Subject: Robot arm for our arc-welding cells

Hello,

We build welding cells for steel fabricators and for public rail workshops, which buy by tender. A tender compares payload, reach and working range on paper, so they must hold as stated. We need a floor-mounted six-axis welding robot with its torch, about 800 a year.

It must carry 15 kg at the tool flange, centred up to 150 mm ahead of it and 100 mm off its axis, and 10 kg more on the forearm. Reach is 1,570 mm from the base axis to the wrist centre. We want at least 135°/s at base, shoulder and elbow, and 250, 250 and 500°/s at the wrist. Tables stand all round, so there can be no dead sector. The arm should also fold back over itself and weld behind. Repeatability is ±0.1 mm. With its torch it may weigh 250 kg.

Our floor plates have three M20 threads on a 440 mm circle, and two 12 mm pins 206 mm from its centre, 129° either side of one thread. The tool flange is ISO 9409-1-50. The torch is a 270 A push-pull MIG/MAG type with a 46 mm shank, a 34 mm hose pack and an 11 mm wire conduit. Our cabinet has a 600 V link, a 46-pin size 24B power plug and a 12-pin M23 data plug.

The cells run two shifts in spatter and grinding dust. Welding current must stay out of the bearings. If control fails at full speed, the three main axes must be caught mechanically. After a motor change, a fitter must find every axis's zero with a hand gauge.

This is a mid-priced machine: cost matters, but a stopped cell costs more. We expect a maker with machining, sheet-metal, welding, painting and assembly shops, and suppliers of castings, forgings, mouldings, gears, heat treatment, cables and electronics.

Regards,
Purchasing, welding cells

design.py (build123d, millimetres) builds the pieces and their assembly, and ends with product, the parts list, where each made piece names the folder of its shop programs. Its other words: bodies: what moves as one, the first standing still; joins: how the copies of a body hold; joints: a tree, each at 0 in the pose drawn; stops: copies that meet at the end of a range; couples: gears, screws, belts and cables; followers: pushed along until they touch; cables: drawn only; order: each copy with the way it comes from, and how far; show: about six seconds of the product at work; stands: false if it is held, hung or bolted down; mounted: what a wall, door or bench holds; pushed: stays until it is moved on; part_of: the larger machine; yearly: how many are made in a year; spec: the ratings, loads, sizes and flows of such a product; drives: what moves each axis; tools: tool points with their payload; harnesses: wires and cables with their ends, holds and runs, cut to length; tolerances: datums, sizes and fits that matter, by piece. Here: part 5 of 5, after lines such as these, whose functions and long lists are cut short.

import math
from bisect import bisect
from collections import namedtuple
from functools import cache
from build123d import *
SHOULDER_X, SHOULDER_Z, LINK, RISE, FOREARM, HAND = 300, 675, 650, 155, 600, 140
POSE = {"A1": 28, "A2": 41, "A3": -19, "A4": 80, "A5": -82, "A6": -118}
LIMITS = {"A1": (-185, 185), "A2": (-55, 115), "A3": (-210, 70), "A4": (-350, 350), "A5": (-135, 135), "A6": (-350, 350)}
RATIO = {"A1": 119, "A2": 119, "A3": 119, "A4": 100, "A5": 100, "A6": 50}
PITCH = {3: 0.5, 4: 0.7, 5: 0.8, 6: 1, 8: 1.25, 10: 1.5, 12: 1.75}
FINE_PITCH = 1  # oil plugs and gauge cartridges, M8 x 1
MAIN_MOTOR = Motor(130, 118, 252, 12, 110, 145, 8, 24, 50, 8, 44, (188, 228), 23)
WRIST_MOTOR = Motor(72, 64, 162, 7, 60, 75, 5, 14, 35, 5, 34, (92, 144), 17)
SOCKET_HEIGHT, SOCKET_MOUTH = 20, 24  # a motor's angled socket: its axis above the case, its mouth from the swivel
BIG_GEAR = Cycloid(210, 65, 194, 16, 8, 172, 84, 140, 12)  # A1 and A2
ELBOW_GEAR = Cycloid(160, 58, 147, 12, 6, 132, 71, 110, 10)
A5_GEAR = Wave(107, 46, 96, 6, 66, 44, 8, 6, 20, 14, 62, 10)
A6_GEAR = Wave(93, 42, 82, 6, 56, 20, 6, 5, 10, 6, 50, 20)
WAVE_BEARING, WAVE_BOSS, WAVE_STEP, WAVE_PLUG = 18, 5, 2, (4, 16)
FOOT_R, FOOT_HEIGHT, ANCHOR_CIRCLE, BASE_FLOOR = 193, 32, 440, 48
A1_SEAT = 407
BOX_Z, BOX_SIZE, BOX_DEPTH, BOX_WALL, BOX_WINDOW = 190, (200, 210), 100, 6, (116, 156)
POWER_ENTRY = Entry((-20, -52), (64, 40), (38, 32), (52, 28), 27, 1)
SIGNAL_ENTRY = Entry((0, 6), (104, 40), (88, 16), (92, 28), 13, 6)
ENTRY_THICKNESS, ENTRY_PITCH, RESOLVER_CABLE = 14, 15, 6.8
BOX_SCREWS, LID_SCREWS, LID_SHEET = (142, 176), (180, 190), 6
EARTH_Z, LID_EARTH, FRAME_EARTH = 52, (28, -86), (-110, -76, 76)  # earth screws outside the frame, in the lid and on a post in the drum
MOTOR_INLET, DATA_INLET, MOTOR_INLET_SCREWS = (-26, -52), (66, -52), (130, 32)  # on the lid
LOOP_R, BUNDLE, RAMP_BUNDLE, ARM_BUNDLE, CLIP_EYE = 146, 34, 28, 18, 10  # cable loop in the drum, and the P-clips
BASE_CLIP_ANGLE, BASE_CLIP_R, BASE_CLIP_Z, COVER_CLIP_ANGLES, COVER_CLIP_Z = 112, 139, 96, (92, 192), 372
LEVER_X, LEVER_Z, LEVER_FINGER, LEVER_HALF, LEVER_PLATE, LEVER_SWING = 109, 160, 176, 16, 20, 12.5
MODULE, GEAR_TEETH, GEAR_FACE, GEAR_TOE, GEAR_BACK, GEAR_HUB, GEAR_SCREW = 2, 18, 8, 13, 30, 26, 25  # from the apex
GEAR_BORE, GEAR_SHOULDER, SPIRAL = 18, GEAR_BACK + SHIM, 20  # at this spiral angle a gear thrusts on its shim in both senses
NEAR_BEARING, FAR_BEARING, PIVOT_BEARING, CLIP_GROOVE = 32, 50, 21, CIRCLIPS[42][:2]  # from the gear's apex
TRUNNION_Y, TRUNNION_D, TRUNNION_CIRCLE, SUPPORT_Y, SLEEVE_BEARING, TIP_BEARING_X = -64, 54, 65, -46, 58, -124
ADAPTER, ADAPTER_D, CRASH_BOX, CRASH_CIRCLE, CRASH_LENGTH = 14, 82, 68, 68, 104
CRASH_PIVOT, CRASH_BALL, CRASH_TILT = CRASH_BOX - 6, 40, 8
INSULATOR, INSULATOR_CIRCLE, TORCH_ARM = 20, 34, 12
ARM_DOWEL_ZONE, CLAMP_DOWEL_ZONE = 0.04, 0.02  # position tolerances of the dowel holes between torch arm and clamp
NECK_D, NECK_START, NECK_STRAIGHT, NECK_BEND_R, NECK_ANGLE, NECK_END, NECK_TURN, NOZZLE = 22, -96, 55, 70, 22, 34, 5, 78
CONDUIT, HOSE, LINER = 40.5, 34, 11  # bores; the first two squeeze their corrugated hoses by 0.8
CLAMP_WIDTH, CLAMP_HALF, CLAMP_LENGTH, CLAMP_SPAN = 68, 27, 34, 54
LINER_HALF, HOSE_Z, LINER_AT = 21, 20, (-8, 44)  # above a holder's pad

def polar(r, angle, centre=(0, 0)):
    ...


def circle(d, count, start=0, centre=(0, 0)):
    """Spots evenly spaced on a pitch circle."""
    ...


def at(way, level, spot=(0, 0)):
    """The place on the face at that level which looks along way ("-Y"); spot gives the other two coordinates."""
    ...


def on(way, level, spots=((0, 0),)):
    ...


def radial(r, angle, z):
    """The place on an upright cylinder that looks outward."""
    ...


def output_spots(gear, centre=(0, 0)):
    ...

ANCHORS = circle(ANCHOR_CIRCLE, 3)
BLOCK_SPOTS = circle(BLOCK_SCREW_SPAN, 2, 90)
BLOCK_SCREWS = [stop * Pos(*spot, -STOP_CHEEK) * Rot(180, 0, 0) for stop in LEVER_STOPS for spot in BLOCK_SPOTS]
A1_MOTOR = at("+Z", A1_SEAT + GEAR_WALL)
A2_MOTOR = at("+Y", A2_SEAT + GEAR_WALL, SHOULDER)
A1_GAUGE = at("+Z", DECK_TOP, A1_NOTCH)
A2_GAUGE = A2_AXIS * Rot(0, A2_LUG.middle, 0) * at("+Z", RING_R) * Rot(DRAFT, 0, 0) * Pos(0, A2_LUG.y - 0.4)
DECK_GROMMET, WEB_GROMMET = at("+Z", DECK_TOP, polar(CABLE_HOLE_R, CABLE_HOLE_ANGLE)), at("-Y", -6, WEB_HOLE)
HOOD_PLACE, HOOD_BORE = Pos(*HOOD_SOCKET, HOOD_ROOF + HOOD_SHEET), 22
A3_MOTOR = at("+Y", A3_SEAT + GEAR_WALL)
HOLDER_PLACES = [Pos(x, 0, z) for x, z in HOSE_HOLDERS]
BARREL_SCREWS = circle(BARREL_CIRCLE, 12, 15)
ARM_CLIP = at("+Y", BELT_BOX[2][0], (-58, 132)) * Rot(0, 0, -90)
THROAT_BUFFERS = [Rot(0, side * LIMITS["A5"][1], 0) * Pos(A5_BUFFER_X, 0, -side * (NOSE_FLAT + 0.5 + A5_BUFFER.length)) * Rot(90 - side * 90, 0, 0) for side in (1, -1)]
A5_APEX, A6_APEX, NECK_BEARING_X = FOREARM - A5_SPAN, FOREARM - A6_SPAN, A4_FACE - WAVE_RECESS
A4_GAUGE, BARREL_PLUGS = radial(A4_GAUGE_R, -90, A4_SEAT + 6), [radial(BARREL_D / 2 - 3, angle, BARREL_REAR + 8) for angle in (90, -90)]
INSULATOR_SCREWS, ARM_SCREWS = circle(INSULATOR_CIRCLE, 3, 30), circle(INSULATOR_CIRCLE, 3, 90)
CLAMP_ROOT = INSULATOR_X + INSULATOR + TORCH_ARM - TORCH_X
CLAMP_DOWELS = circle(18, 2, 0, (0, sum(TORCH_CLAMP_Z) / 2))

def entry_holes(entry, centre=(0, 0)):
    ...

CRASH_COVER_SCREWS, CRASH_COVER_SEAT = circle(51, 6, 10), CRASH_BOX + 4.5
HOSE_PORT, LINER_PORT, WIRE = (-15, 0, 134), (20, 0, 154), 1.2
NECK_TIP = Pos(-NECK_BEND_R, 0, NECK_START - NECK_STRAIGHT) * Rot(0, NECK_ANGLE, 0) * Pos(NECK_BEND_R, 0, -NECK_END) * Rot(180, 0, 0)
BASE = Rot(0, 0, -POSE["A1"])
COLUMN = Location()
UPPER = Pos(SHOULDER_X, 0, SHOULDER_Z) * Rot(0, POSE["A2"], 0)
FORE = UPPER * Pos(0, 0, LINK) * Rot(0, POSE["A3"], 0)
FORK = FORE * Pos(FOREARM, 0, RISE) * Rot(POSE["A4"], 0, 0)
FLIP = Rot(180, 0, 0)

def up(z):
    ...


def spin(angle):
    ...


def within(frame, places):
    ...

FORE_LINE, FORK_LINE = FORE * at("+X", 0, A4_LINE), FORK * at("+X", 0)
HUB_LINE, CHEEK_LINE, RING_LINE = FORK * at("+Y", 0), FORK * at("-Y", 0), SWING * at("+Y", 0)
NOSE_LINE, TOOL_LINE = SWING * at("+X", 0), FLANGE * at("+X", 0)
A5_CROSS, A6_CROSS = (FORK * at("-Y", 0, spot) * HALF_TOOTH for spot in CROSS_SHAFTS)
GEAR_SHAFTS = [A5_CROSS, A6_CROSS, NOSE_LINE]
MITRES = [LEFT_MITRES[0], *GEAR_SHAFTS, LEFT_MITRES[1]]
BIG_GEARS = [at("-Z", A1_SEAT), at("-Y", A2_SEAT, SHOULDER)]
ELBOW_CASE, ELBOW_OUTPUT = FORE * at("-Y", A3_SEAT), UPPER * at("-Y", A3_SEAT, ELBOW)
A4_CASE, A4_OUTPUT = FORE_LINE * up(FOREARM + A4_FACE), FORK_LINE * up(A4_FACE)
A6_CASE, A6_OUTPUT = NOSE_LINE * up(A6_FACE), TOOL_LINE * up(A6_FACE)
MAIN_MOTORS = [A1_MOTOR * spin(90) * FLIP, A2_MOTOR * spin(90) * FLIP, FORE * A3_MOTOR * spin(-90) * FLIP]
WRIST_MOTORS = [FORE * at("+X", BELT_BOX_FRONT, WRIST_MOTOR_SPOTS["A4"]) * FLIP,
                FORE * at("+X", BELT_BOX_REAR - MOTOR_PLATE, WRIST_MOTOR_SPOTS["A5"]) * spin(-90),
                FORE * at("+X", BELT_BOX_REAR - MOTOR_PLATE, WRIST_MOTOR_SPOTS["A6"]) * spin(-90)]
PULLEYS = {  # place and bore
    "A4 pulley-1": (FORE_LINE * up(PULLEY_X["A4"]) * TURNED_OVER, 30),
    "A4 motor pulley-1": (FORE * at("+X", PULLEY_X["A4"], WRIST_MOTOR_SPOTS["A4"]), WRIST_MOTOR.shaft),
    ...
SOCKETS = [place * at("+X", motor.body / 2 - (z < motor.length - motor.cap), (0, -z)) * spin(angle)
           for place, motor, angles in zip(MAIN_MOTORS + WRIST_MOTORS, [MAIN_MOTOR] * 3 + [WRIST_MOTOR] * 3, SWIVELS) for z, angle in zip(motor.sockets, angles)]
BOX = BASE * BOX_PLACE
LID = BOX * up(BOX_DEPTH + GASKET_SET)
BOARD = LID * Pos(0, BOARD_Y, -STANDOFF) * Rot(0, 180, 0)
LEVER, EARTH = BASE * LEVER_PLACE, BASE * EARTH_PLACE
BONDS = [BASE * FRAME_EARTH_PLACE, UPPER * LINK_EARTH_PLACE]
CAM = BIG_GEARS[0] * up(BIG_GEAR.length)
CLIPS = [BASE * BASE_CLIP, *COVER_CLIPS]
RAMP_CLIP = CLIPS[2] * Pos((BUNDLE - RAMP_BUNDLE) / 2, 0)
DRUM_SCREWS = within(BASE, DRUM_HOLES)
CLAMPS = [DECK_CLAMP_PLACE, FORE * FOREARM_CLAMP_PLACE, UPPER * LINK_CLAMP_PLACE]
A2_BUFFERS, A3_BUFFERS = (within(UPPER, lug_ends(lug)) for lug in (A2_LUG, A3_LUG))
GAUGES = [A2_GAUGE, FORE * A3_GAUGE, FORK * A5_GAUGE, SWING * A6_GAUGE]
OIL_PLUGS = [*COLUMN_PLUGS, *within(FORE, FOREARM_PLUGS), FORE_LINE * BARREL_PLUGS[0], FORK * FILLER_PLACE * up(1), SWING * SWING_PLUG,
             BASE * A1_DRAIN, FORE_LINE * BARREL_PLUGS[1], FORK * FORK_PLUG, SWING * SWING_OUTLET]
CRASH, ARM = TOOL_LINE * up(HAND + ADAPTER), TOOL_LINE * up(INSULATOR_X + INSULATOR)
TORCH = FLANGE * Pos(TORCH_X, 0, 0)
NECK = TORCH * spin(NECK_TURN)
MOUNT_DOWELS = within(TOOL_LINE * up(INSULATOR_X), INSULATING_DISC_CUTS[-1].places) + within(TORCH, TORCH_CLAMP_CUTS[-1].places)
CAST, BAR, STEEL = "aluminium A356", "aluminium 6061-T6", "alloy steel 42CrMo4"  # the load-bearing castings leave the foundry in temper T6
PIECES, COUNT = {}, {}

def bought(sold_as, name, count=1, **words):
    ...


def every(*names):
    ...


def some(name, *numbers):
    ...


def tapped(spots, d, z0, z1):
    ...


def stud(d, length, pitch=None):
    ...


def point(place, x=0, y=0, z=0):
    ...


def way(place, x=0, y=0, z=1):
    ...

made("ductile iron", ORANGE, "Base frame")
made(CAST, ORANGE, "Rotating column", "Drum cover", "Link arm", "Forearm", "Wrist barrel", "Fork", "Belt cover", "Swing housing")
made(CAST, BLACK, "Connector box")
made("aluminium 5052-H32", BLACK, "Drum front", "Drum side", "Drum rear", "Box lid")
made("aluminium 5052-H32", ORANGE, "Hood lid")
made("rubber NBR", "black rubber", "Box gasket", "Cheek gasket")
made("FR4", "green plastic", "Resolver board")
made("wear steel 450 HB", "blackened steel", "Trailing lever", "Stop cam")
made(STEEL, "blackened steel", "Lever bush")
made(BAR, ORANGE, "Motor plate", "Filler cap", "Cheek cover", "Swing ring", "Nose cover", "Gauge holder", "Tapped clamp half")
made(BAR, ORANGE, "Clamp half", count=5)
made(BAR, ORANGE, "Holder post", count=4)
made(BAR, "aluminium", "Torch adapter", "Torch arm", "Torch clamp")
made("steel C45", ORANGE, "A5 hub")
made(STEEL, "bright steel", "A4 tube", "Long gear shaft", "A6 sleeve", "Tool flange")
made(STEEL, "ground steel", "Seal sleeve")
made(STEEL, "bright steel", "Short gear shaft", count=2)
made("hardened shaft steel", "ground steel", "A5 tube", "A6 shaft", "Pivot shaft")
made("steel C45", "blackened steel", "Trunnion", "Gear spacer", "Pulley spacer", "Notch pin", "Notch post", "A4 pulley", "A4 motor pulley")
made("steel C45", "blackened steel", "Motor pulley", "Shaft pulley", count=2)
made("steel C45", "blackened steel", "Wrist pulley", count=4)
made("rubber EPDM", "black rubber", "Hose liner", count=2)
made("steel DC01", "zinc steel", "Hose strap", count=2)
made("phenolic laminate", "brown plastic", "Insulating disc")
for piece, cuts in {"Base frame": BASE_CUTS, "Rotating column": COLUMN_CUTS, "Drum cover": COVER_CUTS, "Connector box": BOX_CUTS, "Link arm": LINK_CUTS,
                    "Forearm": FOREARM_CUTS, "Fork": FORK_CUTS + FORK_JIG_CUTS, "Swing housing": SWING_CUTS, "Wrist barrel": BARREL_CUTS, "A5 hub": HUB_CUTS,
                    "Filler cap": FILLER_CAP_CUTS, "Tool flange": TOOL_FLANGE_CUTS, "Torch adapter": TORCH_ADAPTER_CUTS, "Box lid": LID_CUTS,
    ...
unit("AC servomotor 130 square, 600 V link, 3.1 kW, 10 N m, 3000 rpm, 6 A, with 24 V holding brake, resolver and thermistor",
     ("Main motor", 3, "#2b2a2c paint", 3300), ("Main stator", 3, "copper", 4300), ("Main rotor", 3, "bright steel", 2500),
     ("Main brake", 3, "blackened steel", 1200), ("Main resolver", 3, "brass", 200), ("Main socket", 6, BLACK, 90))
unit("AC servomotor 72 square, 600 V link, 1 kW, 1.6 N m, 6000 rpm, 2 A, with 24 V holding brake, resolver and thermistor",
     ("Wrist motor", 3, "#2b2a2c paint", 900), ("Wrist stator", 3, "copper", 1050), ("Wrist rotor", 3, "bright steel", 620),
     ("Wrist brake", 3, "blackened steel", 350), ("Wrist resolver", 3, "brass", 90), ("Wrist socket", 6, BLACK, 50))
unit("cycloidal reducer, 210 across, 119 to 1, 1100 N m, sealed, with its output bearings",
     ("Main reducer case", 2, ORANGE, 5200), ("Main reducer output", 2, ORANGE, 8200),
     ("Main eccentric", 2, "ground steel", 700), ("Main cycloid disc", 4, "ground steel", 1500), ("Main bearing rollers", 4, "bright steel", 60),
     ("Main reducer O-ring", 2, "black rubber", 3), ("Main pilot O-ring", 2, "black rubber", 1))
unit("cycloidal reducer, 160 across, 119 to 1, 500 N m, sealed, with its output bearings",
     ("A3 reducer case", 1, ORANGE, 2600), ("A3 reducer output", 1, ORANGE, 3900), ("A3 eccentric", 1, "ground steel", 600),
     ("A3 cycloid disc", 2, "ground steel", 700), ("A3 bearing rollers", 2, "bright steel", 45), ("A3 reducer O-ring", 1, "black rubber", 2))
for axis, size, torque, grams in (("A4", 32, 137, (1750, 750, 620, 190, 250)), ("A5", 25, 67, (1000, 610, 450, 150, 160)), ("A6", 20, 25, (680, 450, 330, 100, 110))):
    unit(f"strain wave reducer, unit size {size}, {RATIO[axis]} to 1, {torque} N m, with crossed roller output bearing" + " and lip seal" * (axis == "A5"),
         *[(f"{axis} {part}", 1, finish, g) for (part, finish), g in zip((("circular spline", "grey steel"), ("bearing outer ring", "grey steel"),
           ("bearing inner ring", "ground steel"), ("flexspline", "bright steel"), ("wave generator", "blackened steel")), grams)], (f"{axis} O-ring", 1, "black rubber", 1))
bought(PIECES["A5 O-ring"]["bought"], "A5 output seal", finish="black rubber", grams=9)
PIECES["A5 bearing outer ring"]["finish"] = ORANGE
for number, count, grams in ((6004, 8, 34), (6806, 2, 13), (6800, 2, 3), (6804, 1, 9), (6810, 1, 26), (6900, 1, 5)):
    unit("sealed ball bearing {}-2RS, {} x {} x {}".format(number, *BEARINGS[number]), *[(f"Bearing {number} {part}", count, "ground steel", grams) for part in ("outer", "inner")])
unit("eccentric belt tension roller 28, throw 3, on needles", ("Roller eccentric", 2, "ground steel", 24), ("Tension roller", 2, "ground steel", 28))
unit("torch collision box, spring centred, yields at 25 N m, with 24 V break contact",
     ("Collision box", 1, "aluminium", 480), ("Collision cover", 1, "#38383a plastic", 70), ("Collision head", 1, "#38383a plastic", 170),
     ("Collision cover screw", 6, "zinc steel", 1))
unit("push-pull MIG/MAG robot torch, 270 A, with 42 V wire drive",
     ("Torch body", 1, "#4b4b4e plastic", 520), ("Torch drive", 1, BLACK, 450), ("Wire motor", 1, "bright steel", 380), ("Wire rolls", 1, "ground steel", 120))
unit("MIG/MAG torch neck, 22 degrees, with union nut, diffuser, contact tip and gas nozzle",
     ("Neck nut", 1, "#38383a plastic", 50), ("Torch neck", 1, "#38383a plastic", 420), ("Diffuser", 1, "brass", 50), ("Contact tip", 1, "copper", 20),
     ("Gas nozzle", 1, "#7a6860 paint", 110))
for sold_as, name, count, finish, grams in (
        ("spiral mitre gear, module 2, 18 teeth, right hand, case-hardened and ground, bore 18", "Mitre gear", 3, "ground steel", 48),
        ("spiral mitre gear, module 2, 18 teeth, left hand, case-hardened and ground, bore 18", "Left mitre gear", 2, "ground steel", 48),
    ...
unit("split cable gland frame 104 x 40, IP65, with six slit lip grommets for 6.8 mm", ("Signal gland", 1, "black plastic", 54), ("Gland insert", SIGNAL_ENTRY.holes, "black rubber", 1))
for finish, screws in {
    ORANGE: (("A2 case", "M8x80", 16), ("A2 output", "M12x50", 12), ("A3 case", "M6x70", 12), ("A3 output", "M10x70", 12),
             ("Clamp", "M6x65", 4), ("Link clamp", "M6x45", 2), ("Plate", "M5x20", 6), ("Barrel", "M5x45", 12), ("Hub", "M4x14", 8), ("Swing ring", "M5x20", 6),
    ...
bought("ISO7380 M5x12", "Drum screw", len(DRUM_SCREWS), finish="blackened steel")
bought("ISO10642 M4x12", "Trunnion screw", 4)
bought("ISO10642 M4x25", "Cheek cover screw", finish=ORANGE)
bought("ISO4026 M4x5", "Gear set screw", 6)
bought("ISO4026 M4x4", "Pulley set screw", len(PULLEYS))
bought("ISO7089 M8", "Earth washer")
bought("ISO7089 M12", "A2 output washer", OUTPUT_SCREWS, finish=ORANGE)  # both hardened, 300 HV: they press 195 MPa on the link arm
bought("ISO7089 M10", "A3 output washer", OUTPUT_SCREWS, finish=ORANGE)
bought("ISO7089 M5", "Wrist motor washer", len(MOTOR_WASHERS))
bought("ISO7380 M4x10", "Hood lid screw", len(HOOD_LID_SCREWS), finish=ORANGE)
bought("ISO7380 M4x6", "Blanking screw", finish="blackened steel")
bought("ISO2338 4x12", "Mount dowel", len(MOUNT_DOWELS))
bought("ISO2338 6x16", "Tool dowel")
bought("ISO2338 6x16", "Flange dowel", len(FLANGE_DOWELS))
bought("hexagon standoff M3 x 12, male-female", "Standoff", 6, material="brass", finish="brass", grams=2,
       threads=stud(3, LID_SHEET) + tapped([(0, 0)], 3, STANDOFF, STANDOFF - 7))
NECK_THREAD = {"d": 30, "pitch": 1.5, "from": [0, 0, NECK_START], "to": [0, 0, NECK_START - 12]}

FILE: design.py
for piece, threads in {
    "Main reducer output": tapped(output_spots(BIG_GEAR), 12, BIG_GEAR.height, BIG_GEAR.height - 22),
    "A3 reducer output": tapped(output_spots(ELBOW_GEAR), 10, ELBOW_GEAR.height, ELBOW_GEAR.height - 22),
    "A5 bearing inner ring": tapped(circle(A5_GEAR.out_circle, A5_GEAR.out_count), 6, 0, -WAVE_BEARING),
    "A6 bearing inner ring": tapped(circle(A6_GEAR.out_circle, A6_GEAR.out_count), 5, 0, -WAVE_BEARING),
    "Collision head": tapped(INSULATOR_SCREWS, 5, CRASH_LENGTH, CRASH_LENGTH - 11),
    "Collision box": tapped(CRASH_COVER_SCREWS, 3, CRASH_PIVOT, CRASH_PIVOT - 7),
    "Stop block": tapped(BLOCK_SPOTS, 6, 0, 6),
    "Torch body": [{"male": True, **NECK_THREAD}], "Neck nut": [{"male": False, **NECK_THREAD}],
    "A2 buffer": stud(8, 12), "Buffer": stud(6, 9), "Throat buffer": stud(4, 6), "Oil plug": stud(8, 8, FINE_PITCH),
    **{name: stud(8, 7, FINE_PITCH) for name in ("Gauge cartridge", "Long gauge cartridge", "A4 gauge cartridge")},
    **{name: [{"male": False, "d": 4, "pitch": PITCH[4], "from": [GEAR_HUB / 2, 0, GEAR_SCREW], "to": [bore / 2, 0, GEAR_SCREW]}]
       for name, bore in (("Mitre gear", GEAR_BORE), ("Left mitre gear", GEAR_BORE), ("Inner mitre gear", 10))},
}.items():
    PIECES[piece]["threads"] = threads
BELTS, CLIP_NAMES = ("A4 belt", "Motor belt", "A5 belt", "A6 belt"), ("Circlip", "Pivot circlip", "Tube circlip", "A4 circlip", "Shaft circlip", "Snap ring")
for piece in BELTS + CLIP_NAMES:
    PIECES[piece]["flexible"] = True
PIECES["Anchor"].update(hosted=True, threads=stud(20, FOOT_HEIGHT, 2.5))  # they go into the floor of the cell

for material, names in {
    "spring steel": (*CLIP_NAMES, "Wave washer"), "rubber CR": (*BELTS, "Gland insert"), "rubber PU": ("A2 buffer", "Buffer", "Stop block", "Throat buffer"),
    "rubber FKM": ("Tube seal", "Barrel seal", "Flange seal", "A5 output seal", "A5 tube seal", "Shaft seal"),
    "aluminium A380": ("Main motor", "Wrist motor", "Motor inlet", "Hood socket", "Hood plug"), BAR: ("Collision box", "Collision cover", "Collision head"),
    "zinc": ("Main socket", "Wrist socket", "Power gland"), "PA6-GF30": ("Torch body", "Torch drive", "Signal gland"),
    "brass": ("Torch neck", "Neck nut", "Data inlet"), "copper": ("Gas nozzle",),
    "steel": ("Main stator", "Wrist stator", "Main resolver", "Wrist resolver"),
}.items():
    for name in names:
        PIECES[name]["material"] = material


def motor_body(size, k):
    return [f"{size} {part}-{k}" for part in ("motor", "stator", "brake", "resolver")] + some(f"{size} socket", 2 * k - 1, 2 * k)


def motor_screws(size, k):
    return some(f"{size} motor screw", *range(4 * k - 3, 4 * k + 1))


def motor_washers(k):
    return some("Wrist motor washer", *range(4 * k - 3, 4 * k + 1))


def wave_fixed(axis):
    return every(f"{axis} circular spline", f"{axis} bearing outer ring", f"{axis} O-ring") + ["A5 output seal-1"] * (axis == "A5")


def wave_driven(axis):
    return every(f"{axis} bearing inner ring", f"{axis} flexspline")


def mitre(k):
    """Shim, gear and set screw, in the order in which they go on."""
    return [f"Gear shim-{k}", ["Left mitre gear-1", *every("Mitre gear"), "Left mitre gear-2"][k - 1], f"Gear set screw-{k}"]


def rings(number, *copies):
    return some(f"Bearing {number} outer", *copies) + some(f"Bearing {number} inner", *copies)


bought(PIECES["Main motor"]["bought"], "Motor O-ring", 3, finish="black rubber", material="rubber NBR", grams=1)
A1_FIXED = ["Main reducer case-1", "Main reducer O-ring-1", *some("Main bearing rollers", 1, 2)]
A2_FIXED = ["Main reducer case-2", "Main reducer O-ring-2", *some("Main bearing rollers", 3, 4)]
A3_FIXED = every("A3 reducer case", "A3 reducer O-ring", "A3 bearing rollers")
A1_DRIVEN, A2_DRIVEN = ([f"Main reducer output-{k}", f"Main pilot O-ring-{k}", *some("Main cycloid disc", 2 * k - 1, 2 * k)] for k in (1, 2))
A3_DRIVEN = every("A3 reducer output", "A3 cycloid disc")
TORCH_PARTS = every("Torch body", "Torch drive", "Wire motor", "Wire rolls")
NECK_PARTS = every("Neck nut", "Torch neck", "Diffuser", "Contact tip", "Gas nozzle")

BODIES = {
    "base": ["Base frame-1"],
    "trailing lever": ["Trailing lever-1"],
    "column": every("Rotating column", "Drum cover", "Drum cover screw", "Stop cam", "Cam screw", "A1 case screw", "A2 case screw", "Hood socket", "Hood plug",
                    "Hood socket screw", "Deck grommet", "Web grommet", "Cam dowel", "Long gauge cartridge", "Hood lid", "Hood lid screw")
    + A1_FIXED + A2_FIXED + motor_body("Main", 1) + motor_body("Main", 2) + motor_screws("Main", 1) + motor_screws("Main", 2)
    + some("Motor O-ring", 1, 2) + ["Cable clip-2", "Ramp clip-1"] + some("Clip screw", 2, 3) + some("Clamp half", 1, 4) + some("Clamp screw", 1, 2)
    + ["Gauge cartridge-1"] + some("Oil plug", 1, 2, 3),
    "link arm": every("Link arm", "A2 output screw", "A3 output screw", "Tapped clamp half", "Link clamp screw") + A2_DRIVEN + A3_DRIVEN
    + ["Clamp half-3", *every("A2 buffer", "Buffer", "A2 output washer", "A3 output washer"), "Bonding screw-2"],
    "forearm": every("Forearm", "Motor plate", "Plate screw", "Wrist barrel", "Barrel screw", "Barrel seal", "Tube seal", "A3 case screw", "A4 case screw",
                     "Wrist motor screw", "Holder post", "Hose liner", "Hose strap", "Strap screw", "Bearing 6806 outer", "A4 belt", "Motor belt", "Arm clip",
                     "Wrist motor washer", "Sight plug", "A4 gauge cartridge", "Snap ring", "Blanking screw")
    + A3_FIXED + wave_fixed("A4") + motor_body("Main", 3) + motor_screws("Main", 3) + [copy for k in (1, 2, 3) for copy in motor_body("Wrist", k)]
    + some("Clamp half", 2, 5) + some("Clamp screw", 3, 4) + some("Oil plug", 4, 5, 6, 10) + ["Gauge cartridge-2", "Clip screw-4", "Motor O-ring-3", "Bearing 6800 outer-1"],
    "fork": every("Fork", "Belt cover", "Cheek gasket", "Belt cover screw", "Filler cap", "Filler screw", "Port cap", "Dust ring", "Trunnion", "Trunnion screw",
                  "A5 hub", "Hub screw", "Cheek cover", "Cheek cover screw", "A4 output screw", "A5 output screw", "Throat buffer", "A5 belt", "A6 belt",
                  "Bearing 6804 outer", "Bearing 6810 inner", "Roller eccentric", "Roller spacer", "A5 roller screw", "A6 roller screw", "Seal sleeve", "Sleeve shim", "Tip shim")
    + every("Tension roller")
    + wave_driven("A4") + wave_driven("A5")
    + some("Bearing 6004 outer", 1, 2, 3, 4, 7) + some("Circlip", 1, 2) + ["Bearing 6800 outer-2", "Gauge cartridge-3"] + some("Oil plug", 7, 11),
    "swing housing": every("Swing housing", "Swing ring", "Swing ring screw", "Nose cover", "Nose screw", "Flange seal", "Gauge holder", "Gauge holder screw",
                           "A5 case screw", "A6 case screw", "Bearing 6810 outer", "Notch pin", "Bearing 6900 outer", "Pivot circlip", "A5 dust ring")
    + wave_fixed("A5") + wave_fixed("A6") + some("Bearing 6004 outer", 5, 6, 8) + ["Circlip-3", "Gauge cartridge-4"] + some("Oil plug", 8, 12),
    "flange": every("Tool flange", "Flange screw", "Flange dowel", "Tool dowel", "Torch adapter", "Adapter screw", "Collision box", "Collision cover", "Collision box screw",
                    "Collision cover screw") + wave_driven("A6"),
    "torch": every("Collision head", "Insulating disc", "Insulator screw", "Torch arm", "Torch arm screw", "Torch clamp", "Torch clamp screw", "Pinch screw", "Mount dowel")
    + TORCH_PARTS + NECK_PARTS,
    "A1 rotor": ["Main rotor-1", "Main eccentric-1"],
    "A2 rotor": ["Main rotor-2", "Main eccentric-2"],
    "A3 rotor": ["Main rotor-3", "A3 eccentric-1"],
    "A4 rotor": ["Wrist rotor-1", "A4 motor pulley-1"],
    "A5 rotor": ["Wrist rotor-2", "Motor pulley-1"],
    "A6 rotor": ["Wrist rotor-3", "Motor pulley-2"],
    "A4 tube": ["A4 tube-1", "A4 pulley-1", "A4 wave generator-1", "A4 circlip-1", *every("Bearing 6806 inner", "Pulley spacer", "A5 tube seal")],
    "A5 tube": ["A5 tube-1", "Wrist pulley-1", *mitre(1), "Bearing 6004 inner-7", "Needle bearing-1", "Sealed needle bearing-1", "Shaft seal-1", "Gear spacer-1", "Tube circlip-1"],
    "A5 cross shaft": ["Long gear shaft-1", "Wrist pulley-2", *mitre(2), *some("Bearing 6004 inner", 1, 2)],
    "A5 pivot shaft": ["Pivot shaft-1", "Shaft pulley-2", "A5 wave generator-1", "Shaft circlip-3", *every("Bearing 6900 inner", "Pivot washer", "Pivot screw")],
    "A6 shaft": ["A6 shaft-1", "Shaft pulley-1", "Inner mitre gear-1", *every("Bearing 6800 inner", "Shim ring", "Inner gear shim"), "Gear set screw-6", *some("Shaft circlip", 1, 2)],
    "A6 cross shaft": ["Short gear shaft-1", "Wrist pulley-3", *mitre(3), *some("Bearing 6004 inner", 3, 4)],
    "A6 sleeve": ["A6 sleeve-1", "Wrist pulley-4", *mitre(5), "Bearing 6004 inner-8", "Bearing 6804 inner-1", "Sealed needle bearing-2", "Shaft seal-2"],
    "A6 input shaft": ["Short gear shaft-2", "A6 wave generator-1", "Tube circlip-2", *mitre(4), *some("Bearing 6004 inner", 5, 6)],
}

PULLEY_SCREWS = dict(zip(PULLEYS, every("Pulley set screw")))
for copies in BODIES.values():
    copies += [PULLEY_SCREWS[copy] for copy in copies if copy in PULLEYS]

# What is fitted on the bench is a light press, which only centres it: flats, keys and set screws carry the torque.
# The pulleys on the wrist's shafts, the A5 wave generator and the trunnion slide on by hand and are held by their screws.
# A wave generator thrusts both ways: those of A4 and A6 lie between the end of their flat and a circlip.
PRESSED_ON = ("Motor pulley", "motor pulley", "gear-", "A4 wave", "A6 wave", "inner-", "Needle", "seal-")
SEATED = {"Forearm-1": every("Bearing 6806 outer", "Tube seal", "Sight plug"), "Motor plate-1": ["Bearing 6800 outer-1"], "Wrist barrel-1": ["Barrel seal-1"],
          "Fork-1": [*some("Bearing 6004 outer", 1, 2, 3, 4, 7), "Bearing 6800 outer-2", *every("Port cap", "Seal sleeve")],
          "Nose cover-1": ["Flange seal-1"], "Tool flange-1": every("Tool dowel", "Flange dowel"),
          "Swing housing-1": [*some("Bearing 6004 outer", 5, 6, 8), "Bearing 6810 outer-1", "Bearing 6900 outer-1"], "Swing ring-1": ["Notch pin-1"],
          "Base frame-1": ["Notch post-1"], "Main reducer case-1": every("Cam dowel"), "A5 bearing outer ring-1": ["A5 dust ring-1"],
          "Insulating disc-1": some("Mount dowel", 1, 2, 3, 4), "Torch clamp-1": some("Mount dowel", 5, 6),
          "Torch body-1": ["Torch drive-1"],  # the torch's two shells come screwed together
          **{copies[0]: [c for c in copies if any(word in c for word in PRESSED_ON)] for body, copies in BODIES.items() if body[0] == "A"}}
JOINS = [[copy, host, "press"] for host, copies in SEATED.items() for copy in copies] + \
        [["Torch body-1", "Torch clamp-1", "clamp"], ["Hood plug-1", "Hood socket-1", "snap"], *[[clip, "A6 shaft-1", "snap"] for clip in some("Shaft circlip", 1, 2)]]
TOLERANCES = {piece: {"features": [{"at": point(p), "position": zone} for p in places]} for piece, places, zone in (
    ("Torch arm", on("+Z", TORCH_ARM / 2, CLAMP_DOWELS), ARM_DOWEL_ZONE), ("Torch clamp", on("-X", CLAMP_ROOT + 2, CLAMP_DOWELS), CLAMP_DOWEL_ZONE))}


def hinge(name, parent, child, place):
    joint = {"name": name, "type": "hinge", "on": parent, "moves": child, "at": point(place), "axis": way(place)}
    return {**joint, "range": [limit - POSE[name] for limit in LIMITS[name]]} if name in LIMITS else joint


JOINTS = [
    hinge("A1", "base", "column", up(A1_SEAT - BIG_GEAR.length / 2)), hinge("A2", "column", "link arm", UPPER * at("+Y", 0)),
    hinge("A3", "link arm", "forearm", FORE * at("+Y", 0)), hinge("A4", "forearm", "fork", A4_OUTPUT),
    hinge("A5", "fork", "swing housing", HUB_LINE), hinge("A6", "swing housing", "flange", A6_OUTPUT),
    {**hinge("trailing stop", "base", "trailing lever", LEVER), "range": [-LEVER_SWING, LEVER_SWING], "holds_by": ["Wave washer-1", "Trailing lever-1"]},
    {"name": "crash", "type": "ball", "on": "flange", "moves": "torch", "at": point(CRASH, z=CRASH_PIVOT), "axis": way(CRASH),
     "range": {motion: [-CRASH_TILT, CRASH_TILT] for motion in ("tilt", "lean", "turn")}, "holds_by": ["Collision box-1", "Collision head-1"]},
    *[hinge(body, parent, body, place) for body, parent, place in (
        ("A1 rotor", "column", A1_MOTOR), ("A2 rotor", "column", A2_MOTOR), ("A3 rotor", "forearm", FORE * A3_MOTOR),
        ("A4 rotor", "forearm", WRIST_MOTORS[0] * FLIP), ("A5 rotor", "forearm", WRIST_MOTORS[1]), ("A6 rotor", "forearm", WRIST_MOTORS[2]),
        ("A4 tube", "forearm", FORE_LINE), ("A5 tube", "fork", FORK_LINE * up(NECK_BEARING_X)), ("A6 shaft", "fork", FORK_LINE * up(TIP_BEARING_X)),
        ("A5 cross shaft", "fork", A5_CROSS * up(FAR_BEARING)), ("A6 cross shaft", "fork", A6_CROSS * up(FAR_BEARING)), ("A5 pivot shaft", "fork", CHEEK_LINE),
        ("A6 sleeve", "swing housing", CHEEK_LINE * up(NEAR_BEARING)), ("A6 input shaft", "swing housing", NOSE_LINE * up(FAR_BEARING)))],
]

COUPLES = [
    *[{"follows": follower, "drive": axis, "ratio": ratio, "between": between, "unit": True} for follower, axis, ratio, between in (
        ("A1 rotor", "A1", RATIO["A1"], ["Main eccentric-1", "Main cycloid disc-1"]), ("A2 rotor", "A2", -RATIO["A2"], ["Main eccentric-2", "Main cycloid disc-3"]),
        ("A3 rotor", "A3", RATIO["A3"], ["A3 eccentric-1", "A3 cycloid disc-1"]), ("A4 tube", "A4", -RATIO["A4"], ["A4 wave generator-1", "A4 flexspline-1"]),
        ("A5 pivot shaft", "A5", -RATIO["A5"] - 1, ["A5 wave generator-1", "A5 circular spline-1"]),
        ("A6 input shaft", "A6", -RATIO["A6"], ["A6 wave generator-1", "A6 flexspline-1"]))],
    {"follows": "A4 rotor", "drive": "A4 tube", "between": ["A4 motor pulley-1", "A4 pulley-1"], "belt": "A4 belt-1"},
    {"follows": "A5 cross shaft", "drive": "A5 pivot shaft", "between": ["Wrist pulley-2", "Shaft pulley-2"], "belt": "A5 belt-1"},
    {"follows": "A5 tube", "drive": "A5 cross shaft", "ratio": 1, "between": ["Left mitre gear-1", "Mitre gear-1"]},
    {"follows": "A5 rotor", "drive": "A5 tube", "between": ["Motor pulley-1", "Wrist pulley-1"], "belt": "Motor belt-1"},
    {"follows": "A6 sleeve", "drive": "A6 input shaft", "ratio": -1, "between": ["Left mitre gear-2", "Mitre gear-3"]},
    {"follows": "A6 cross shaft", "drive": "A6 sleeve", "between": ["Wrist pulley-3", "Wrist pulley-4"], "belt": "A6 belt-1"},
    {"follows": "A6 shaft", "drive": "A6 cross shaft", "ratio": 1, "between": ["Inner mitre gear-1", "Mitre gear-2"]},
    {"follows": "A6 rotor", "drive": "A6 shaft", "between": ["Motor pulley-2", "Shaft pulley-1"], "belt": "Motor belt-2"},
]

# Motor torque x ratio x 0.8 (0.7 in the wrist), or what the reducer bears if that is less.
DRIVES = [{"joint": axis, "by": [f"{size} motor-{k}", f"{size} rotor-{k}"], "rated": rated, "peak": peak, "speed": speed, "brake": True, **coupled}
          for axis, size, k, rated, peak, speed, coupled in (
              ("A1", "Main", 1, 950, 1800, 152, {}), ("A2", "Main", 2, 950, 1800, 152, {}), ("A3", "Main", 3, 500, 900, 152, {}),
              ("A4", "Wrist", 1, 110, 220, 284, {}), ("A5", "Wrist", 2, 67, 150, 293, {"with": "A4"}), ("A6", "Wrist", 3, 25, 56, 604, {"with": "A5"}))]


def put(copies, place=None, travel=60):
    """A step: the copies come in against the place's z axis, or with it if the travel is negative."""
    step = {"put": [copies] if isinstance(copies, str) else copies}
    return step if place is None else {**step, "from": way(place, z=travel), "travel": abs(travel)}


def aside(name, steps, place, travel):
    return [{"group": name, "steps": steps}, put(f"@{name}", place, travel)]


def each_from(name, places, first=1, travel=30):
    return [put(f"{name}-{first + k}", place, travel) for k, place in enumerate(places)]


def oil_plugs(*numbers):
    return [put(f"Oil plug-{k}", OIL_PLUGS[k - 1]) for k in numbers]


def under_cover(copies, drop):
    """Each comes in through the drum's open side, and is lifted to the cover."""
    return [{"put": [copy], "path": [[0, 0, -drop], point(COLUMN, *polar(180, angle + 45))]} for copy, angle in zip(copies, COVER_CLIP_ANGLES)]


def fit_pulley(copy, line, travel=60):
    """The set screw is started on the bench, and tightened through the groove once the pulley is on."""
    return aside(f"{copy} with screw", [put(copy), put(PULLEY_SCREWS[copy], PULLEYS[copy][0] * at("+X", 0), 30)], line, travel)


def main_motor(k):
    place = MAIN_MOTORS[k - 1]
    return [put([*motor_body("Main", k), f"Main rotor-{k}", f"Motor O-ring-{k}"], place, -200), put(motor_screws("Main", k), place, -280)]


def wrist_motor(k):
    return [*motor_body("Wrist", k), f"Wrist rotor-{k}"]


def rear_motor(k):
    """It goes in with its pulley, which enters the belt; so it also comes out alone."""
    place = WRIST_MOTORS[k - 1]
    return [*aside(f"wrist motor {k}", [put(wrist_motor(k)), *fit_pulley(f"Motor pulley-{k - 1}", place)], place, -60),
            put(motor_washers(k), place, -190), put(motor_screws("Wrist", k), place, -190)]


def fit_mitre(k):
    shim, gear, grub = mitre(k)
    return [put(shim, MITRES[k - 1], -40), put(gear, MITRES[k - 1], -40), put(grub, MITRES[k - 1] * at("+X", 0), 20)]


def gear_cartridge(name, shaft, k):
    """A gear shaft gets its two bearings and its gear, goes into its bore and is held by a circlip."""
    line = GEAR_SHAFTS[k - 1]
    return [*aside(name, [put(shaft), put(rings(6004, 2 * k - 1), line, -50), put(rings(6004, 2 * k), line), *fit_mitre(k + 1)], line, 120), put(f"Circlip-{k}", line)]


TOWARD_FOOT = [-330 * v for v in way(UPPER)]
HAND_STEPS = [
    put("Swing housing-1"), *gear_cartridge("A6 input", "Short gear shaft-2", 3),
    put("A6 wave generator-1", NOSE_LINE), put("Tube circlip-2", NOSE_LINE), put(wave_fixed("A6") + wave_driven("A6"), NOSE_LINE), put(every("A6 case screw"), NOSE_LINE),
    *aside("nose cover", [put("Nose cover-1"), put("Flange seal-1", NOSE_LINE)], NOSE_LINE, 40), put(every("Nose screw"), NOSE_LINE),
    *aside("tool flange", [put("Tool flange-1"), put("Tool dowel-1", NOSE_LINE, 30), put(every("Flange dowel"), NOSE_LINE, -30)], NOSE_LINE, 60),
    put(every("Flange screw"), NOSE_LINE),
    put("Gauge holder-1", NOSE_LINE), put(every("Gauge holder screw"), NOSE_LINE), put("Gauge cartridge-4", GAUGES[3]),
    put(rings(6900, 1), RING_LINE), put("Pivot circlip-1", RING_LINE),
    put([*wave_fixed("A5"), *wave_driven("A5"), "A5 wave generator-1"], RING_LINE), put(every("A5 case screw"), RING_LINE),
    *aside("swing ring", [put("Swing ring-1"), put("Notch pin-1", RING_LINE)], RING_LINE, 60),
    put(every("Swing ring screw"), RING_LINE), put("A5 dust ring-1", RING_LINE), *oil_plugs(8, 12), put(rings(6810, 1), CHEEK_LINE),
]
SHAFT_STEPS = [
    put("A5 tube-1"), put("Shaft seal-1", FORK_LINE), put("Needle bearing-1", FORK_LINE), put("Sealed needle bearing-1", FORK_LINE, -30),
    put("Tube circlip-1", FORK_LINE, 80), put(rings(6004, 7), FORK_LINE, 80), put("Gear spacer-1", FORK_LINE), *fit_mitre(1),
    put("A6 shaft-1", FORK_LINE, 520), put("Shaft circlip-1", FORK_LINE, 80), put("Inner gear shim-1", FORK_LINE, 80), put("Inner mitre gear-1", FORK_LINE, 80),
    put("Gear set screw-6", HUB_LINE, 20), put("Shaft circlip-2", FORK_LINE), put(rings(6800, 2), FORK_LINE),
]
WRIST_STEPS = [
    put("Fork-1"), *each_from("Throat buffer", within(FORK, THROAT_BUFFERS)), put("Seal sleeve-1", FORK_LINE, -40), put("Tip shim-1", FORK_LINE, -160),
    *aside("wrist shafts", SHAFT_STEPS, FORK_LINE, -160), put("Dust ring-1", FORK_LINE, -480),
    *aside("barrel", [put("Wrist barrel-1"), put("Barrel seal-1", FORE_LINE), put(wave_fixed("A4") + wave_driven("A4"), FORE_LINE, -100),
                      put(every("A4 case screw"), FORE_LINE, -100), put("A4 gauge cartridge-1", FORE_LINE * A4_GAUGE), *oil_plugs(6, 10), put("Blanking screw-1", FORE)], FORE_LINE, -480),
    put(every("A4 output screw"), FORE_LINE, -100),
    *gear_cartridge("A5 cross shaft", "Long gear shaft-1", 1), *gear_cartridge("A6 cross shaft", "Short gear shaft-1", 2),
    *aside("hand", HAND_STEPS, FORK_LINE, 180),
    *aside("sleeve", [put("A6 sleeve-1"), put("Shaft seal-2", CHEEK_LINE), put("Sealed needle bearing-2", CHEEK_LINE), put(rings(6004, 8), CHEEK_LINE, -50),
                      put(rings(6804, 1), CHEEK_LINE), *fit_mitre(5), put("Pivot shaft-1", HUB_LINE, 120), put("Shaft circlip-3", HUB_LINE)], CHEEK_LINE, 170),
    put("Pivot washer-1", HUB_LINE), put("Pivot screw-1", HUB_LINE),
    put("Sleeve shim-1", CHEEK_LINE), put("Trunnion-1", CHEEK_LINE), put(every("Trunnion screw"), CHEEK_LINE),
    put("A5 hub-1", HUB_LINE), put(every("A5 output screw", "Hub screw"), HUB_LINE), put("Cheek cover-1", HUB_LINE), put("Cheek cover screw-1", HUB_LINE),
    *fit_pulley("Wrist pulley-3", CHEEK_LINE), put("A6 belt-1", CHEEK_LINE), *fit_pulley("Wrist pulley-4", CHEEK_LINE),
    *fit_pulley("Wrist pulley-2", CHEEK_LINE), put("A5 belt-1", CHEEK_LINE), *fit_pulley("Shaft pulley-2", CHEEK_LINE), put("Roller spacer-1", CHEEK_LINE),
    *[put([f"Roller eccentric-{k}", f"Tension roller-{k}"], CHEEK_LINE) for k in (1, 2)], put(every("A5 roller screw", "A6 roller screw"), CHEEK_LINE),
    put("Cheek gasket-1", CHEEK_LINE), put("Belt cover-1", CHEEK_LINE), put(every("Belt cover screw"), CHEEK_LINE),
    put("Filler cap-1", FORK), put([*every("Filler screw"), "Oil plug-7"], FORK), put(["Port cap-1", "Gauge cartridge-3"], HUB_LINE), *oil_plugs(11),
]
FOREARM_STEPS = [
    put("Forearm-1"), put([*A3_FIXED, *A3_DRIVEN, "A3 eccentric-1"], ELBOW_CASE, 100), put(every("A3 case screw"), ELBOW_CASE, 100),
    put(["Gauge cartridge-2", *some("Oil plug", 4, 5)], GAUGES[1]), put(rings(6806, 1), FORE_LINE, -80), put("Snap ring-1", FORE_LINE, -80),
    put("A4 tube-1", FORE_LINE, 360), put(rings(6806, 2), FORE_LINE), put("Tube seal-1", FORE_LINE),
    put("A4 wave generator-1", FORE_LINE), put("A4 circlip-1", FORE_LINE), put("A5 tube seal-1", FORE_LINE),
    put(wrist_motor(1), FORE_LINE), put(motor_washers(1), FORE_LINE, 190), put(motor_screws("Wrist", 1), FORE_LINE, 190), put("Pulley spacer-1", FORE_LINE, -80),
    *fit_pulley("A4 pulley-1", FORE_LINE, -60), put("A4 belt-1", FORE_LINE, -60), *fit_pulley("A4 motor pulley-1", FORE_LINE, -60), *main_motor(3),
]
ORDER = [
    put("Base frame-1"), put("Notch post-1", BASE), *oil_plugs(9), put("Earth washer-1", EARTH), put("Earth screw-1", EARTH),
    put(every("Stop block"), LEVER), *each_from("Stop block screw", within(BASE, BLOCK_SCREWS), travel=50),
    *aside("lever", [put("Lever bush-1"), put("Wave washer-1", LEVER, -60), put("Trailing lever-1", LEVER, -60)], LEVER, 60), put("Lever screw-1", LEVER),
    *aside("column", [put("Rotating column-1"), put([*A1_FIXED, *A1_DRIVEN, "Main eccentric-1"], CAM), put("Drum cover-1", COLUMN, -120),
                      put(every("Drum cover screw"), COLUMN, -60), put(every("Cam dowel"), CAM, 30), put("Stop cam-1", CAM),
                      put(every("A1 case screw", "Cam screw"), CAM, 110),
                      put("Hood lid-1", COLUMN, 30), put(every("Hood lid screw"), COLUMN), put("Hood socket-1", COLUMN), put(every("Hood socket screw"), COLUMN)], COLUMN, 120),
    put(every("A1 output screw"), BASE, -360), *each_from("Oil plug", OIL_PLUGS[:3], travel=130), *main_motor(1),
    put([*A2_FIXED, *A2_DRIVEN, "Main eccentric-2"], BIG_GEARS[1], 120), put(every("A2 case screw"), BIG_GEARS[1], 120), *main_motor(2),
    *aside("link arm", [put("Link arm-1"), *each_from("A2 buffer", A2_BUFFERS), *each_from("Buffer", A3_BUFFERS)], BIG_GEARS[1], 100),
    put(every("A2 output washer"), BIG_GEARS[1], 200), put(every("A2 output screw"), BIG_GEARS[1], 200),
    put("Long gauge cartridge-1", A1_GAUGE), put("Gauge cartridge-1", A2_GAUGE, 30),
    *aside("forearm", FOREARM_STEPS, ELBOW_CASE, -100), put(every("A3 output washer"), ELBOW_CASE, 130), put(every("A3 output screw"), ELBOW_CASE, 130),
    *aside("wrist", WRIST_STEPS, FORE_LINE, 420),
    *[{"put": [copy], "path": [[-50 * v for v in way(FORE_LINE)], [150 * v for v in way(FORE_LINE, *spot, 0)]]} for copy, spot in zip(every("Barrel screw"), BARREL_SCREWS)],
    *fit_pulley("Wrist pulley-1", FORE_LINE, -60), put("Motor belt-1", FORE_LINE, -60),
    *fit_pulley("Shaft pulley-1", FORE_LINE, -60), put("Motor belt-2", FORE_LINE, -60), put("Shim ring-1", FORE_LINE, -60),
    *aside("motor plate", [put("Motor plate-1"), put(rings(6800, 1), FORE_LINE)], FORE_LINE, -60), put(every("Plate screw"), FORE_LINE, -200),
    *rear_motor(2), *rear_motor(3),
    *each_from("Clamp half", CLAMPS[:2], travel=60),
    # the cable set is laid here, with the drum open all round; clips, earth screws, glands and clamps then close on it
    put("Cable clip-1", CLIPS[0] * at("+X", 0)), put("Clip screw-1", BASE, 20), *each_from("Bonding screw", BONDS),
    *under_cover(["Cable clip-2", "Ramp clip-1"], 20), *under_cover(some("Clip screw", 2, 3), 55), put("Arm clip-1", FORE * ARM_CLIP), put("Clip screw-4", FORE * ARM_CLIP),
    *aside("box", [put("Connector box-1"), put(every("Power gland", "Signal gland", "Gland insert"), BOX, -30), put(every("Gland screw"), BOX, -30)], BOX, 40),
    put(every("Box screw"), BOX, 130),
    *[step for k in (1, 2) for step in (put(f"Clamp half-{k + 3}", CLAMPS[k - 1], 10), put(some("Clamp screw", 2 * k - 1, 2 * k), CLAMPS[k - 1], 70))],
    *[{"put": [copy], "path": [TOWARD_FOOT, [0, -120, 0]]} for copy in ("Clamp half-3", "Tapped clamp half-1")], put(every("Link clamp screw"), ELBOW_CASE),
    put("Deck grommet-1", COLUMN), put("Hood plug-1", COLUMN), put("Web grommet-1", WEB_GROMMET, 30),
    *aside("lid", [put("Box lid-1"), put(["Motor inlet-1", "Data inlet-1"], LID), put(every("Motor inlet screw", "Data inlet screw"), LID),
                   put(every("Standoff", "Lid earth screw"), BOARD), put("Resolver board-1", BOARD), put(every("Board screw"), BOARD), put("Box gasket-1", BOARD)], LID, 60),
    put(every("Lid screw"), LID), put("Drum side-1", BASE * at("+Y", 0), 200), put("Drum rear-1", BASE * at("-Y", 0), 280),

    put("Drum front-1", BASE * at("+X", 0), 260), *each_from("Drum screw", DRUM_SCREWS),
    *[{"put": [copy], "path": [[0, 0, 60], point(BASE, *spot)]} for copy, spot in zip(every("Anchor"), ANCHORS)],
    put("Torch adapter-1", TOOL_LINE), put(every("Adapter screw"), TOOL_LINE),
    put(every("Collision box", "Collision cover", "Collision head", "Collision cover screw"), TOOL_LINE), put(every("Collision box screw"), TOOL_LINE, 130),
    *aside("insulator", [put("Insulating disc-1"), *each_from("Mount dowel", MOUNT_DOWELS[:4])], TOOL_LINE, 60), put(every("Insulator screw"), TOOL_LINE),
    *aside("torch mount", [put("Torch clamp-1"), *each_from("Mount dowel", MOUNT_DOWELS[4:], 5), put("Torch arm-1", TOOL_LINE, -40),
                           put(every("Torch clamp screw"), TOOL_LINE, -40)], TOOL_LINE, 60),
    put(every("Torch arm screw"), TOOL_LINE), put(TORCH_PARTS, TORCH, 160), put(every("Pinch screw"), TOOL_LINE), put(NECK_PARTS, TORCH, -60),
    put(every("Sight plug"), FORE), put(every("Holder post", "Hose liner"), FORE), put(every("Hose strap"), FORE), put(every("Strap screw"), FORE),
]

# Supply, all from the control cabinet, which is left out:
#   600 V link, six servo amplifiers    Motor inlet, U V W PE of each axis    6 A to A1-A3 (18 peak), 2 A to A4-A6 (6 peak)
#   24 V brake outputs                  Motor inlet, a pair for each axis     0.8 A to A1-A3, 0.4 A to A4-A6
#   24 V logic, 0.4 A, and RS-422       Data inlet to the resolver board, which excites and reads each resolver and thermistor
#   Resolvers, 4.9 V rms at 8 kHz       Board sockets J1 to J6; that of A2 passes the plug on the hood, which carries no motor current
#   Protective earth                    Earth screw on the frame; a core to each motor, and one each to the lid, the base frame and the link arm
#   Motor cable screens                 all round in the power gland and in each motor's plug; the Motor inlet's housing, and a pin each, take them on to the cabinet
#   The cabinet's stop circuit drops the link and the brake outputs; the collision box's contact reaches it through the hose pack.
#   The power source feeds the torch: 270 A, 42 V for the wire drive, gas and wire. The welding current returns from the table.
AXES, WRIST_AXES = list(LIMITS), ("A4", "A5", "A6")
POWER_CORES = (("U", "1", "black"), ("V", "2", "brown"), ("PE", "3", "green-yellow"), ("BRAKE+", "4", "red"), ("BRAKE-", "5", "blue"), ("W", "6", "grey"),
               ("SCREEN", "7", "white"))  # the screen's drain wire, sleeved
RESOLVER_CORES = (("EXC#_P", "white"), ("SIN#_P", "green"), ("COS#_P", "grey"), ("TEMP#", "blue"), ("SCREEN", "black"),  # the screen's drain wire, sleeved
                  ("EXC#_N", "brown"), ("SIN#_N", "yellow"), ("COS#_N", "pink"), ("GND", "red"))
DATA_CORES = (("+24V", "red"), ("TX_P", "white"), ("RX_P", "green"), ("SCREEN", "black"), ("GND", "blue"), ("TX_N", "brown"), ("RX_N", "yellow"))


def motor_cable(axis, start, end, first=0):
    size, d, phase, brake = ("0.75", 8.1, 2, 0.4) if axis in WRIST_AXES else ("1.5", 10, 6, 0.8)
    amps = {"PE": 0, "SCREEN": 0, "BRAKE+": brake, "BRAKE-": brake}
    return {"kind": f"6x{size} screened robot cable 600 V", "d": d, "from": start, "to": end,
            "cores": [[net if net in ("PE", "SCREEN") else f"{axis} {net}", str(first + int(pin)), pin, colour, amps.get(net, phase)] for net, pin, colour in POWER_CORES]}


def signal_cable(start, end, cores, number="", d=RESOLVER_CABLE):
    return {"kind": f"{len(cores) - 1}x0.25 screened robot cable, twisted pairs", "d": d, "from": start, "to": end,
            "cores": [[net.replace("#", number), str(pin), str(pin), colour, 0.1] for pin, (net, colour) in enumerate(cores, 1)]}


def motor_plug(k):
    size, motor = ("Main", MAIN_MOTOR) if k < 6 else ("Wrist", WRIST_MOTOR)
    return {"on": f"{size} socket-{k % 6 + 1}", "by": f"M{motor.socket} {12 if k % 2 else 8}", "at": point(SOCKETS[k], SOCKET_MOUTH, 0, SOCKET_HEIGHT),
            "out": way(SOCKETS[k], 1, 0, 0), "keyed": "power and signal inserts differ; each branch reaches only its own motor"}


def held(copy, place, spot, along, **words):
    return {"by": copy, "at": point(place, *spot), "along": way(place, *along), **words}


def lead(frame, *spots):
    return [point(frame, *spot) for spot in spots]


def through(entry, hole=1):
    return [point(BOX, *entry_holes(entry, entry.at)[hole - 1], z) for z in (BOX_WALL, -ENTRY_THICKNESS)]


def round_a1(*spots):
    return [point(spin(angle), LOOP_R + out, 0, z) for angle, out, z in spots]


A1_LOOP = ((55, 0, 111), (20, 2, 111), (-15, 4, 112), (-52, 3, 135), (-72, -20, 195), (-74, -20, 265), (-52, -12, 332), (-15, -10, 349), (20, -6, 353), (55, -2, 353))
# The elbow's conduit bends on 99 mm as drawn, and on 54 with A3 flipped right back to its stop: less than the 75 that its thickest cable is given
CABLE_SET = {
    "name": "Cable set", "after": "Clamp half-2",  # made and tested on the bench; the contacts of the two bulkhead housings click in on the robot
    "ends": {
        "inlet": {"on": "Box lid-1", "drawn": "Motor inlet-1", "by": "heavy-duty 46", "amps": 16, "at": point(LID, *MOTOR_INLET, LID_SHEET - 10), "out": way(BOARD),
                  "fitted_in_place": True},
        "earth": {"on": "Lid earth screw-1", "by": "ring M4", "at": point(LID, *LID_EARTH), "out": way(LID, -1, 0, 0), "row": way(BOARD)},
        **{name: {"on": f"Bonding screw-{k + 1}", "by": "ring M5", "at": point(BONDS[k]), "out": out, "row": way(BONDS[k]), "after": f"Bonding screw-{k + 1}"}
           for k, (name, out) in enumerate((("frame earth", way(BASE, -1, 2, 0)), ("link earth", way(UPPER, z=-1))))},
        "hood": {"on": "Drum cover-1", "drawn": "Hood socket-1", "by": "heavy-duty 12", "amps": 10, "at": point(HOOD_PLACE, -8, 3, -14), "out": [-0.9, 0.4, -0.1],
                 "fitted_in_place": True},
        **{f"J{k}": {"board": "Resolver board-1", "ref": f"J{k}", "keyed": "numbered sleeves"} for k in range(1, 7)},
        **{f"{axis} {kind}": motor_plug(2 * k + j) for k, axis in enumerate(AXES) for j, kind in enumerate(("motor", "resolver"))},
    },
    "holds": {
        "window": {"at": point(BASE, *polar(LOOP_R, 138), 124), "along": way(BASE, 1, 0.8, -0.3)},
        **{name: held(f"Cable clip-{k + 1}", CLIPS[k], (0, 0, BUNDLE / 2 + 3), (0, 1, lean), after=f"Clip screw-{k + 1}")
           for k, (name, lean) in enumerate((("floor", 0), ("roof", 0.08)))},  # the bundle leans a little in the upper clip's lining
        "ramp": held("Ramp clip-1", RAMP_CLIP, (0, 0, RAMP_BUNDLE / 2 + 3), (0, 1, 0), after="Clip screw-3"),
        **{name: held(f"Clamp half-{k + 1}", CLAMPS[k], (0, 0, CLAMP_HALF), (0, 1, 0), after=shut)
           for k, (name, shut) in enumerate((("deck", "Clamp screw-1"), ("elbow", "Clamp screw-3"), ("link", "Link clamp screw-1")))},
        "riser": held("Deck grommet-1", DECK_GROMMET, (0, 0, -4), (0, 0, 1), after="Deck grommet-1"),
        "belt box": held("Arm clip-1", FORE * ARM_CLIP, (0, 0, ARM_BUNDLE / 2 + 3), (0, 1, 0), after="Clip screw-4"),
    },
    "runs": [
        ["inlet", 226, *through(POWER_ENTRY), "window"], ["inlet", 110, "earth"], ["window", 185, "frame earth"], ["link", 160, "link earth"],
        *[[f"J{k}", length, *through(SIGNAL_ENTRY, k), "window"] for k, length in enumerate((300, 274, 254, 235, 228, 220), 1)],
        {"via": ["window", 66, "floor", 910, *round_a1(*A1_LOOP), "roof", 242, *round_a1((142, -2, 352)), "ramp", 266, *round_a1((212, 2, 362), (234, 4, 400)), "deck"], "cover": "braid"},
        ["roof", 175, "riser", 215, "A1 motor"], ["riser", 295, [-150, 84, 590], "A1 resolver"], ["riser", 490, [-90, 150, 520], [60, 215, 590], "A2 motor"],
        ["ramp", 200, "hood"],
        {"via": ["deck", 715, [130, -156, 500], [251, -168, 586], [325, -176, 662], "link",
                 690, [590, -200, 1005], [610, -215, 1066], [675, -245, 1122], [750, -250, 1157], [830, -210, 1170], [885, -120, 1175], "elbow"], "cover": "conduit 31"},
        ["elbow", 270, *lead(FORE, (162, 140, 74)), "A3 motor"], ["elbow", 320, *lead(FORE, (170, 180, 66)), "A3 resolver"],
        ["elbow", 225, *lead(FORE, (180, 120, 84)), "A4 motor"], ["elbow", 270, *lead(FORE, (215, 90, 45), (230, 145, 72)), "A4 resolver"],
        {"via": ["elbow", 355, *lead(FORE, (130, 105, 82), (60, 150, 98)), "belt box"], "cover": "braid"},
        ["belt box", 109, *lead(FORE, (-108, 154, 124)), "A5 motor"], ["belt box", 160, "A5 resolver"],
        ["belt box", 200, *lead(FORE, (-106, 154, 124), (-126, 100, 104)), "A6 motor"], ["belt box", 240, *lead(FORE, (-180, 100, 98)), "A6 resolver"],
    ],
    "wires": [["PE", f"inlet.{pin}", f"{end}.1", "1.5 mm2 flex green-yellow"] for pin, end in ((44, "link earth"), (45, "frame earth"), (46, "earth"))],
    "cables": [motor_cable(axis, "inlet", f"{axis} motor", len(POWER_CORES) * k) for k, axis in enumerate(AXES)]
    + [signal_cable(f"J{axis[1]}", "hood" if axis == "A2" else f"{axis} resolver", RESOLVER_CORES, axis[1]) for axis in AXES],
}
A2_LEAD = {
    "name": "A2 resolver lead", "after": "Hood plug-1",
    "ends": {"hood": {"on": "Hood socket-1", "drawn": "Hood plug-1", "by": "heavy-duty 12", "amps": 10, "at": point(HOOD_PLACE, 36, 0, 31), "out": [1, 0, 0]},
             "A2 resolver": CABLE_SET["ends"].pop("A2 resolver")},
    "holds": {"web": held("Web grommet-1", WEB_GROMMET, (0, 0, -4), (0, 0, 1), after="Web grommet-1")},
    "runs": [{"via": ["hood", 258, [70, -130, 520], [145, -75, 515], "web", 275, point(WEB_GROMMET, z=-95), "A2 resolver"], "cover": "sleeve"}],
    "cables": [signal_cable("hood", "A2 resolver", RESOLVER_CORES, "2")],
}
DATA_LEAD = {
    "name": "Data lead", "after": "Board screw-1",
    "ends": {"inlet": {"on": "Box lid-1", "drawn": "Data inlet-1", "by": "M23 12", "at": point(LID, *DATA_INLET, LID_SHEET - 9), "out": way(BOARD)},
             "J7": {"board": "Resolver board-1", "ref": "J7"}},
    "runs": [["inlet", 190, "J7"]],
    "cables": [signal_cable("inlet", "J7", DATA_CORES, d=6.1)],
}
CONTACT_CORES = [["CRASH+", "1", "1", "brown", 0.1], ["CRASH-", "2", "2", "black", 0.1]]
CRASH_OUTLET = CRASH * radial(40 * math.cos(math.radians(30)), 60, 40)
COLLISION_LEAD = {
    "name": "Collision lead",
    "ends": {"box": {"on": "Collision box-1", "by": "mould", "at": point(CRASH_OUTLET), "out": way(CRASH_OUTLET)},
             "torch": {"on": "Torch drive-1", "drawn": "Torch drive-1", "by": "M8 4", "at": point(TORCH, 4, 27, 182), "out": way(TORCH)}},
    "runs": [["box", 300, *lead(TORCH, (-110, 32, 75), (-60, 28, 120), (-46, 30, 185), (-22, 30, 212)), "torch"]],
    "cables": [{"kind": "2x0.34 robot cable", "d": 4.5, "from": "box", "to": "torch", "cores": CONTACT_CORES}],
}
HOSE_FALL = ((-300, 470, 20), (0, 400, 45), (70, 320, 200), (90, 290, 420), (110, 190, 640), (190, 70, 810), (400, -60, 1000), (518, -120, 1188), (575, -130, 1271),
             (625, -122, 1348), (662, -96, 1398))
HOSE_LOOP = ((1112, -2, 1295), (1213, 0, 1274), (1366, -10, 1222), (1492, -30, 1165), (1585, -45, 1115), (1655, -75, 1105), (1695, -130, 1150), (1680, -205, 1212),
             (1625, -250, 1255))
# The ranges are the bare robot's. The hose pack kinks where A3 flips the forearm right back,
# and runs short where two wrist axes turn far together; the cell's programs must keep out of those poses
HOSE_PACK = {
    "name": "Hose pack", "after": "Hose liner-1",
    "ends": {"source": {"by": "open", "at": [-500, 500, 34], "out": [1, -0.15, 0.1]},
             "torch": {"on": "Torch drive-1", "by": "mould", "at": point(TORCH, *HOSE_PORT), "out": way(TORCH)}},
    "holds": {name: held(f"Hose liner-{k + 1}", FORE * HOLDER_PLACES[k], (0, 0, HOSE_Z), along)
              for k, (name, along) in enumerate((("rear", (1, 0.3, 0.38)), ("front", (1, 0, 0.16))))},
    "runs": [{"via": ["source", 2315, *lead(COLUMN, *HOSE_FALL), "rear", 240, "front", 1180, *lead(COLUMN, *HOSE_LOOP), "torch"], "cover": "conduit 26"}],
    "cables": [*[{"kind": "extra-flexible welding robot cable 50 mm2", "d": 11.5, "from": "source", "to": "torch", "amps": 105}] * 2,  # 270 A at 60% duty
               {"kind": "PU hose 6x4", "d": 6, "from": "source", "to": "torch"},
               {"kind": "4x0.75 robot cable", "d": 6.5, "from": "source", "to": "torch", "cores": [*CONTACT_CORES, ["+42V", "3", "3", "red", 2], ["0V", "4", "4", "blue", 2]]}],
}

WIRE_SHEATH = {"d": LINER, "finish": "#e9e6d2 plastic", "through": [
    ["base", [-500, 535, 12], [1, 0, 0]], ["base", [-200, 480, 32]], ["column", [50, 330, 260]], ["column", [185, 100, 810]], ["link arm", [385, -40, 1005]],
    *[["forearm", spot] for spot in lead(Pos(-24, 6, 10), *HOSE_FALL[-4:])],
    *[["forearm", point(FORE * place, x, *LINER_AT), way(FORE, 1, 0, 0)] for place in HOLDER_PLACES for x in (-LINER_HALF, LINER_HALF)],
    *[["forearm", spot] for spot in ([1095, 42, 1305], [1238, 85, 1224])],
    *[["flange", spot] for spot in ([1420, 118, 1153], [1608, 73, 1128], [1702, -64, 1173], [1678, -240, 1238], [1600, -308, 1252])],
    ["flange", point(TORCH, *LINER_PORT), way(TORCH, z=-1)]]}


SEAM = ((-1.9, -2.2, 3.7, -1, 1.5, 1.8), (-3.9, -4.2, 7, -2.1, 3, 3.5), (-6, -6, 9.9, -3.3, 4.6, 5), (-8.1, -7.6, 12.4, -4.6, 6.2, 6.4))
AIR_MOVES = (((-8.4, -4.4, 1.8, -2.7, 8.2, -1.1), 0.5), ((55, -86, 50, -50, 45, 60), 1.6), ((-0.4, 4.2, -12.8, 1.2, 1.8, -8.5), 1.6), ((0,) * 6, 0.5))
SHOW = [{"move": dict(zip(AXES, pose)), "seconds": 0.7, "steady": True} for pose in SEAM] + \
       [{"move": dict(zip(AXES, pose)), "seconds": seconds} for pose, seconds in AIR_MOVES]

product = {
    "name": "Six-axis arc-welding robot, 15 kg",
    "yearly": 800,
    "pieces": PIECES,
    "bodies": BODIES,
    "joins": JOINS,
    "tolerances": TOLERANCES,
    "joints": JOINTS,
    "couples": COUPLES,
    "drives": DRIVES,
    "followers": [{"joint": "trailing stop", "between": ["Trailing lever-1", "Stop cam-1"], "pushed": True}],
    "stops": [{"joint": "trailing stop", "at": angle, "between": ["Trailing lever-1", f"Stop block-{k}"]} for k, angle in ((1, -LEVER_SWING), (2, LEVER_SWING))],
    "tools": [{"on": "Tool flange-1", "at": point(TOOL_LINE, z=HAND), "payload_kg": 15}],
    "order": ORDER,
    "harnesses": [CABLE_SET, A2_LEAD, DATA_LEAD, COLLISION_LEAD, HOSE_PACK],
    "cables": [WIRE_SHEATH],
    "show": SHOW,
    "stands": False,
    "mounted": ["Base frame-1"],
    "part_of": "welding cell",
    "spec": {"grams": 226000,  # 222 kg, and 4 kg of torch and mount
             "loads": [{"on": "Tool flange-1", "newtons": 150, "way": [0, 0, -1]}, {"on": "Forearm-1", "newtons": 100, "way": [0, 0, -1]}],
             "mates": [["Tool flange-1", "PCD 50"]],
             "flows": [{"of": "shielding gas", "bar": 0.5, "bore": 2, "in": point(TORCH * Pos(*HOSE_PORT), z=-3), "out": point(NECK * NECK_TIP, 6.5, 0, NOZZLE - 3)}]},
}
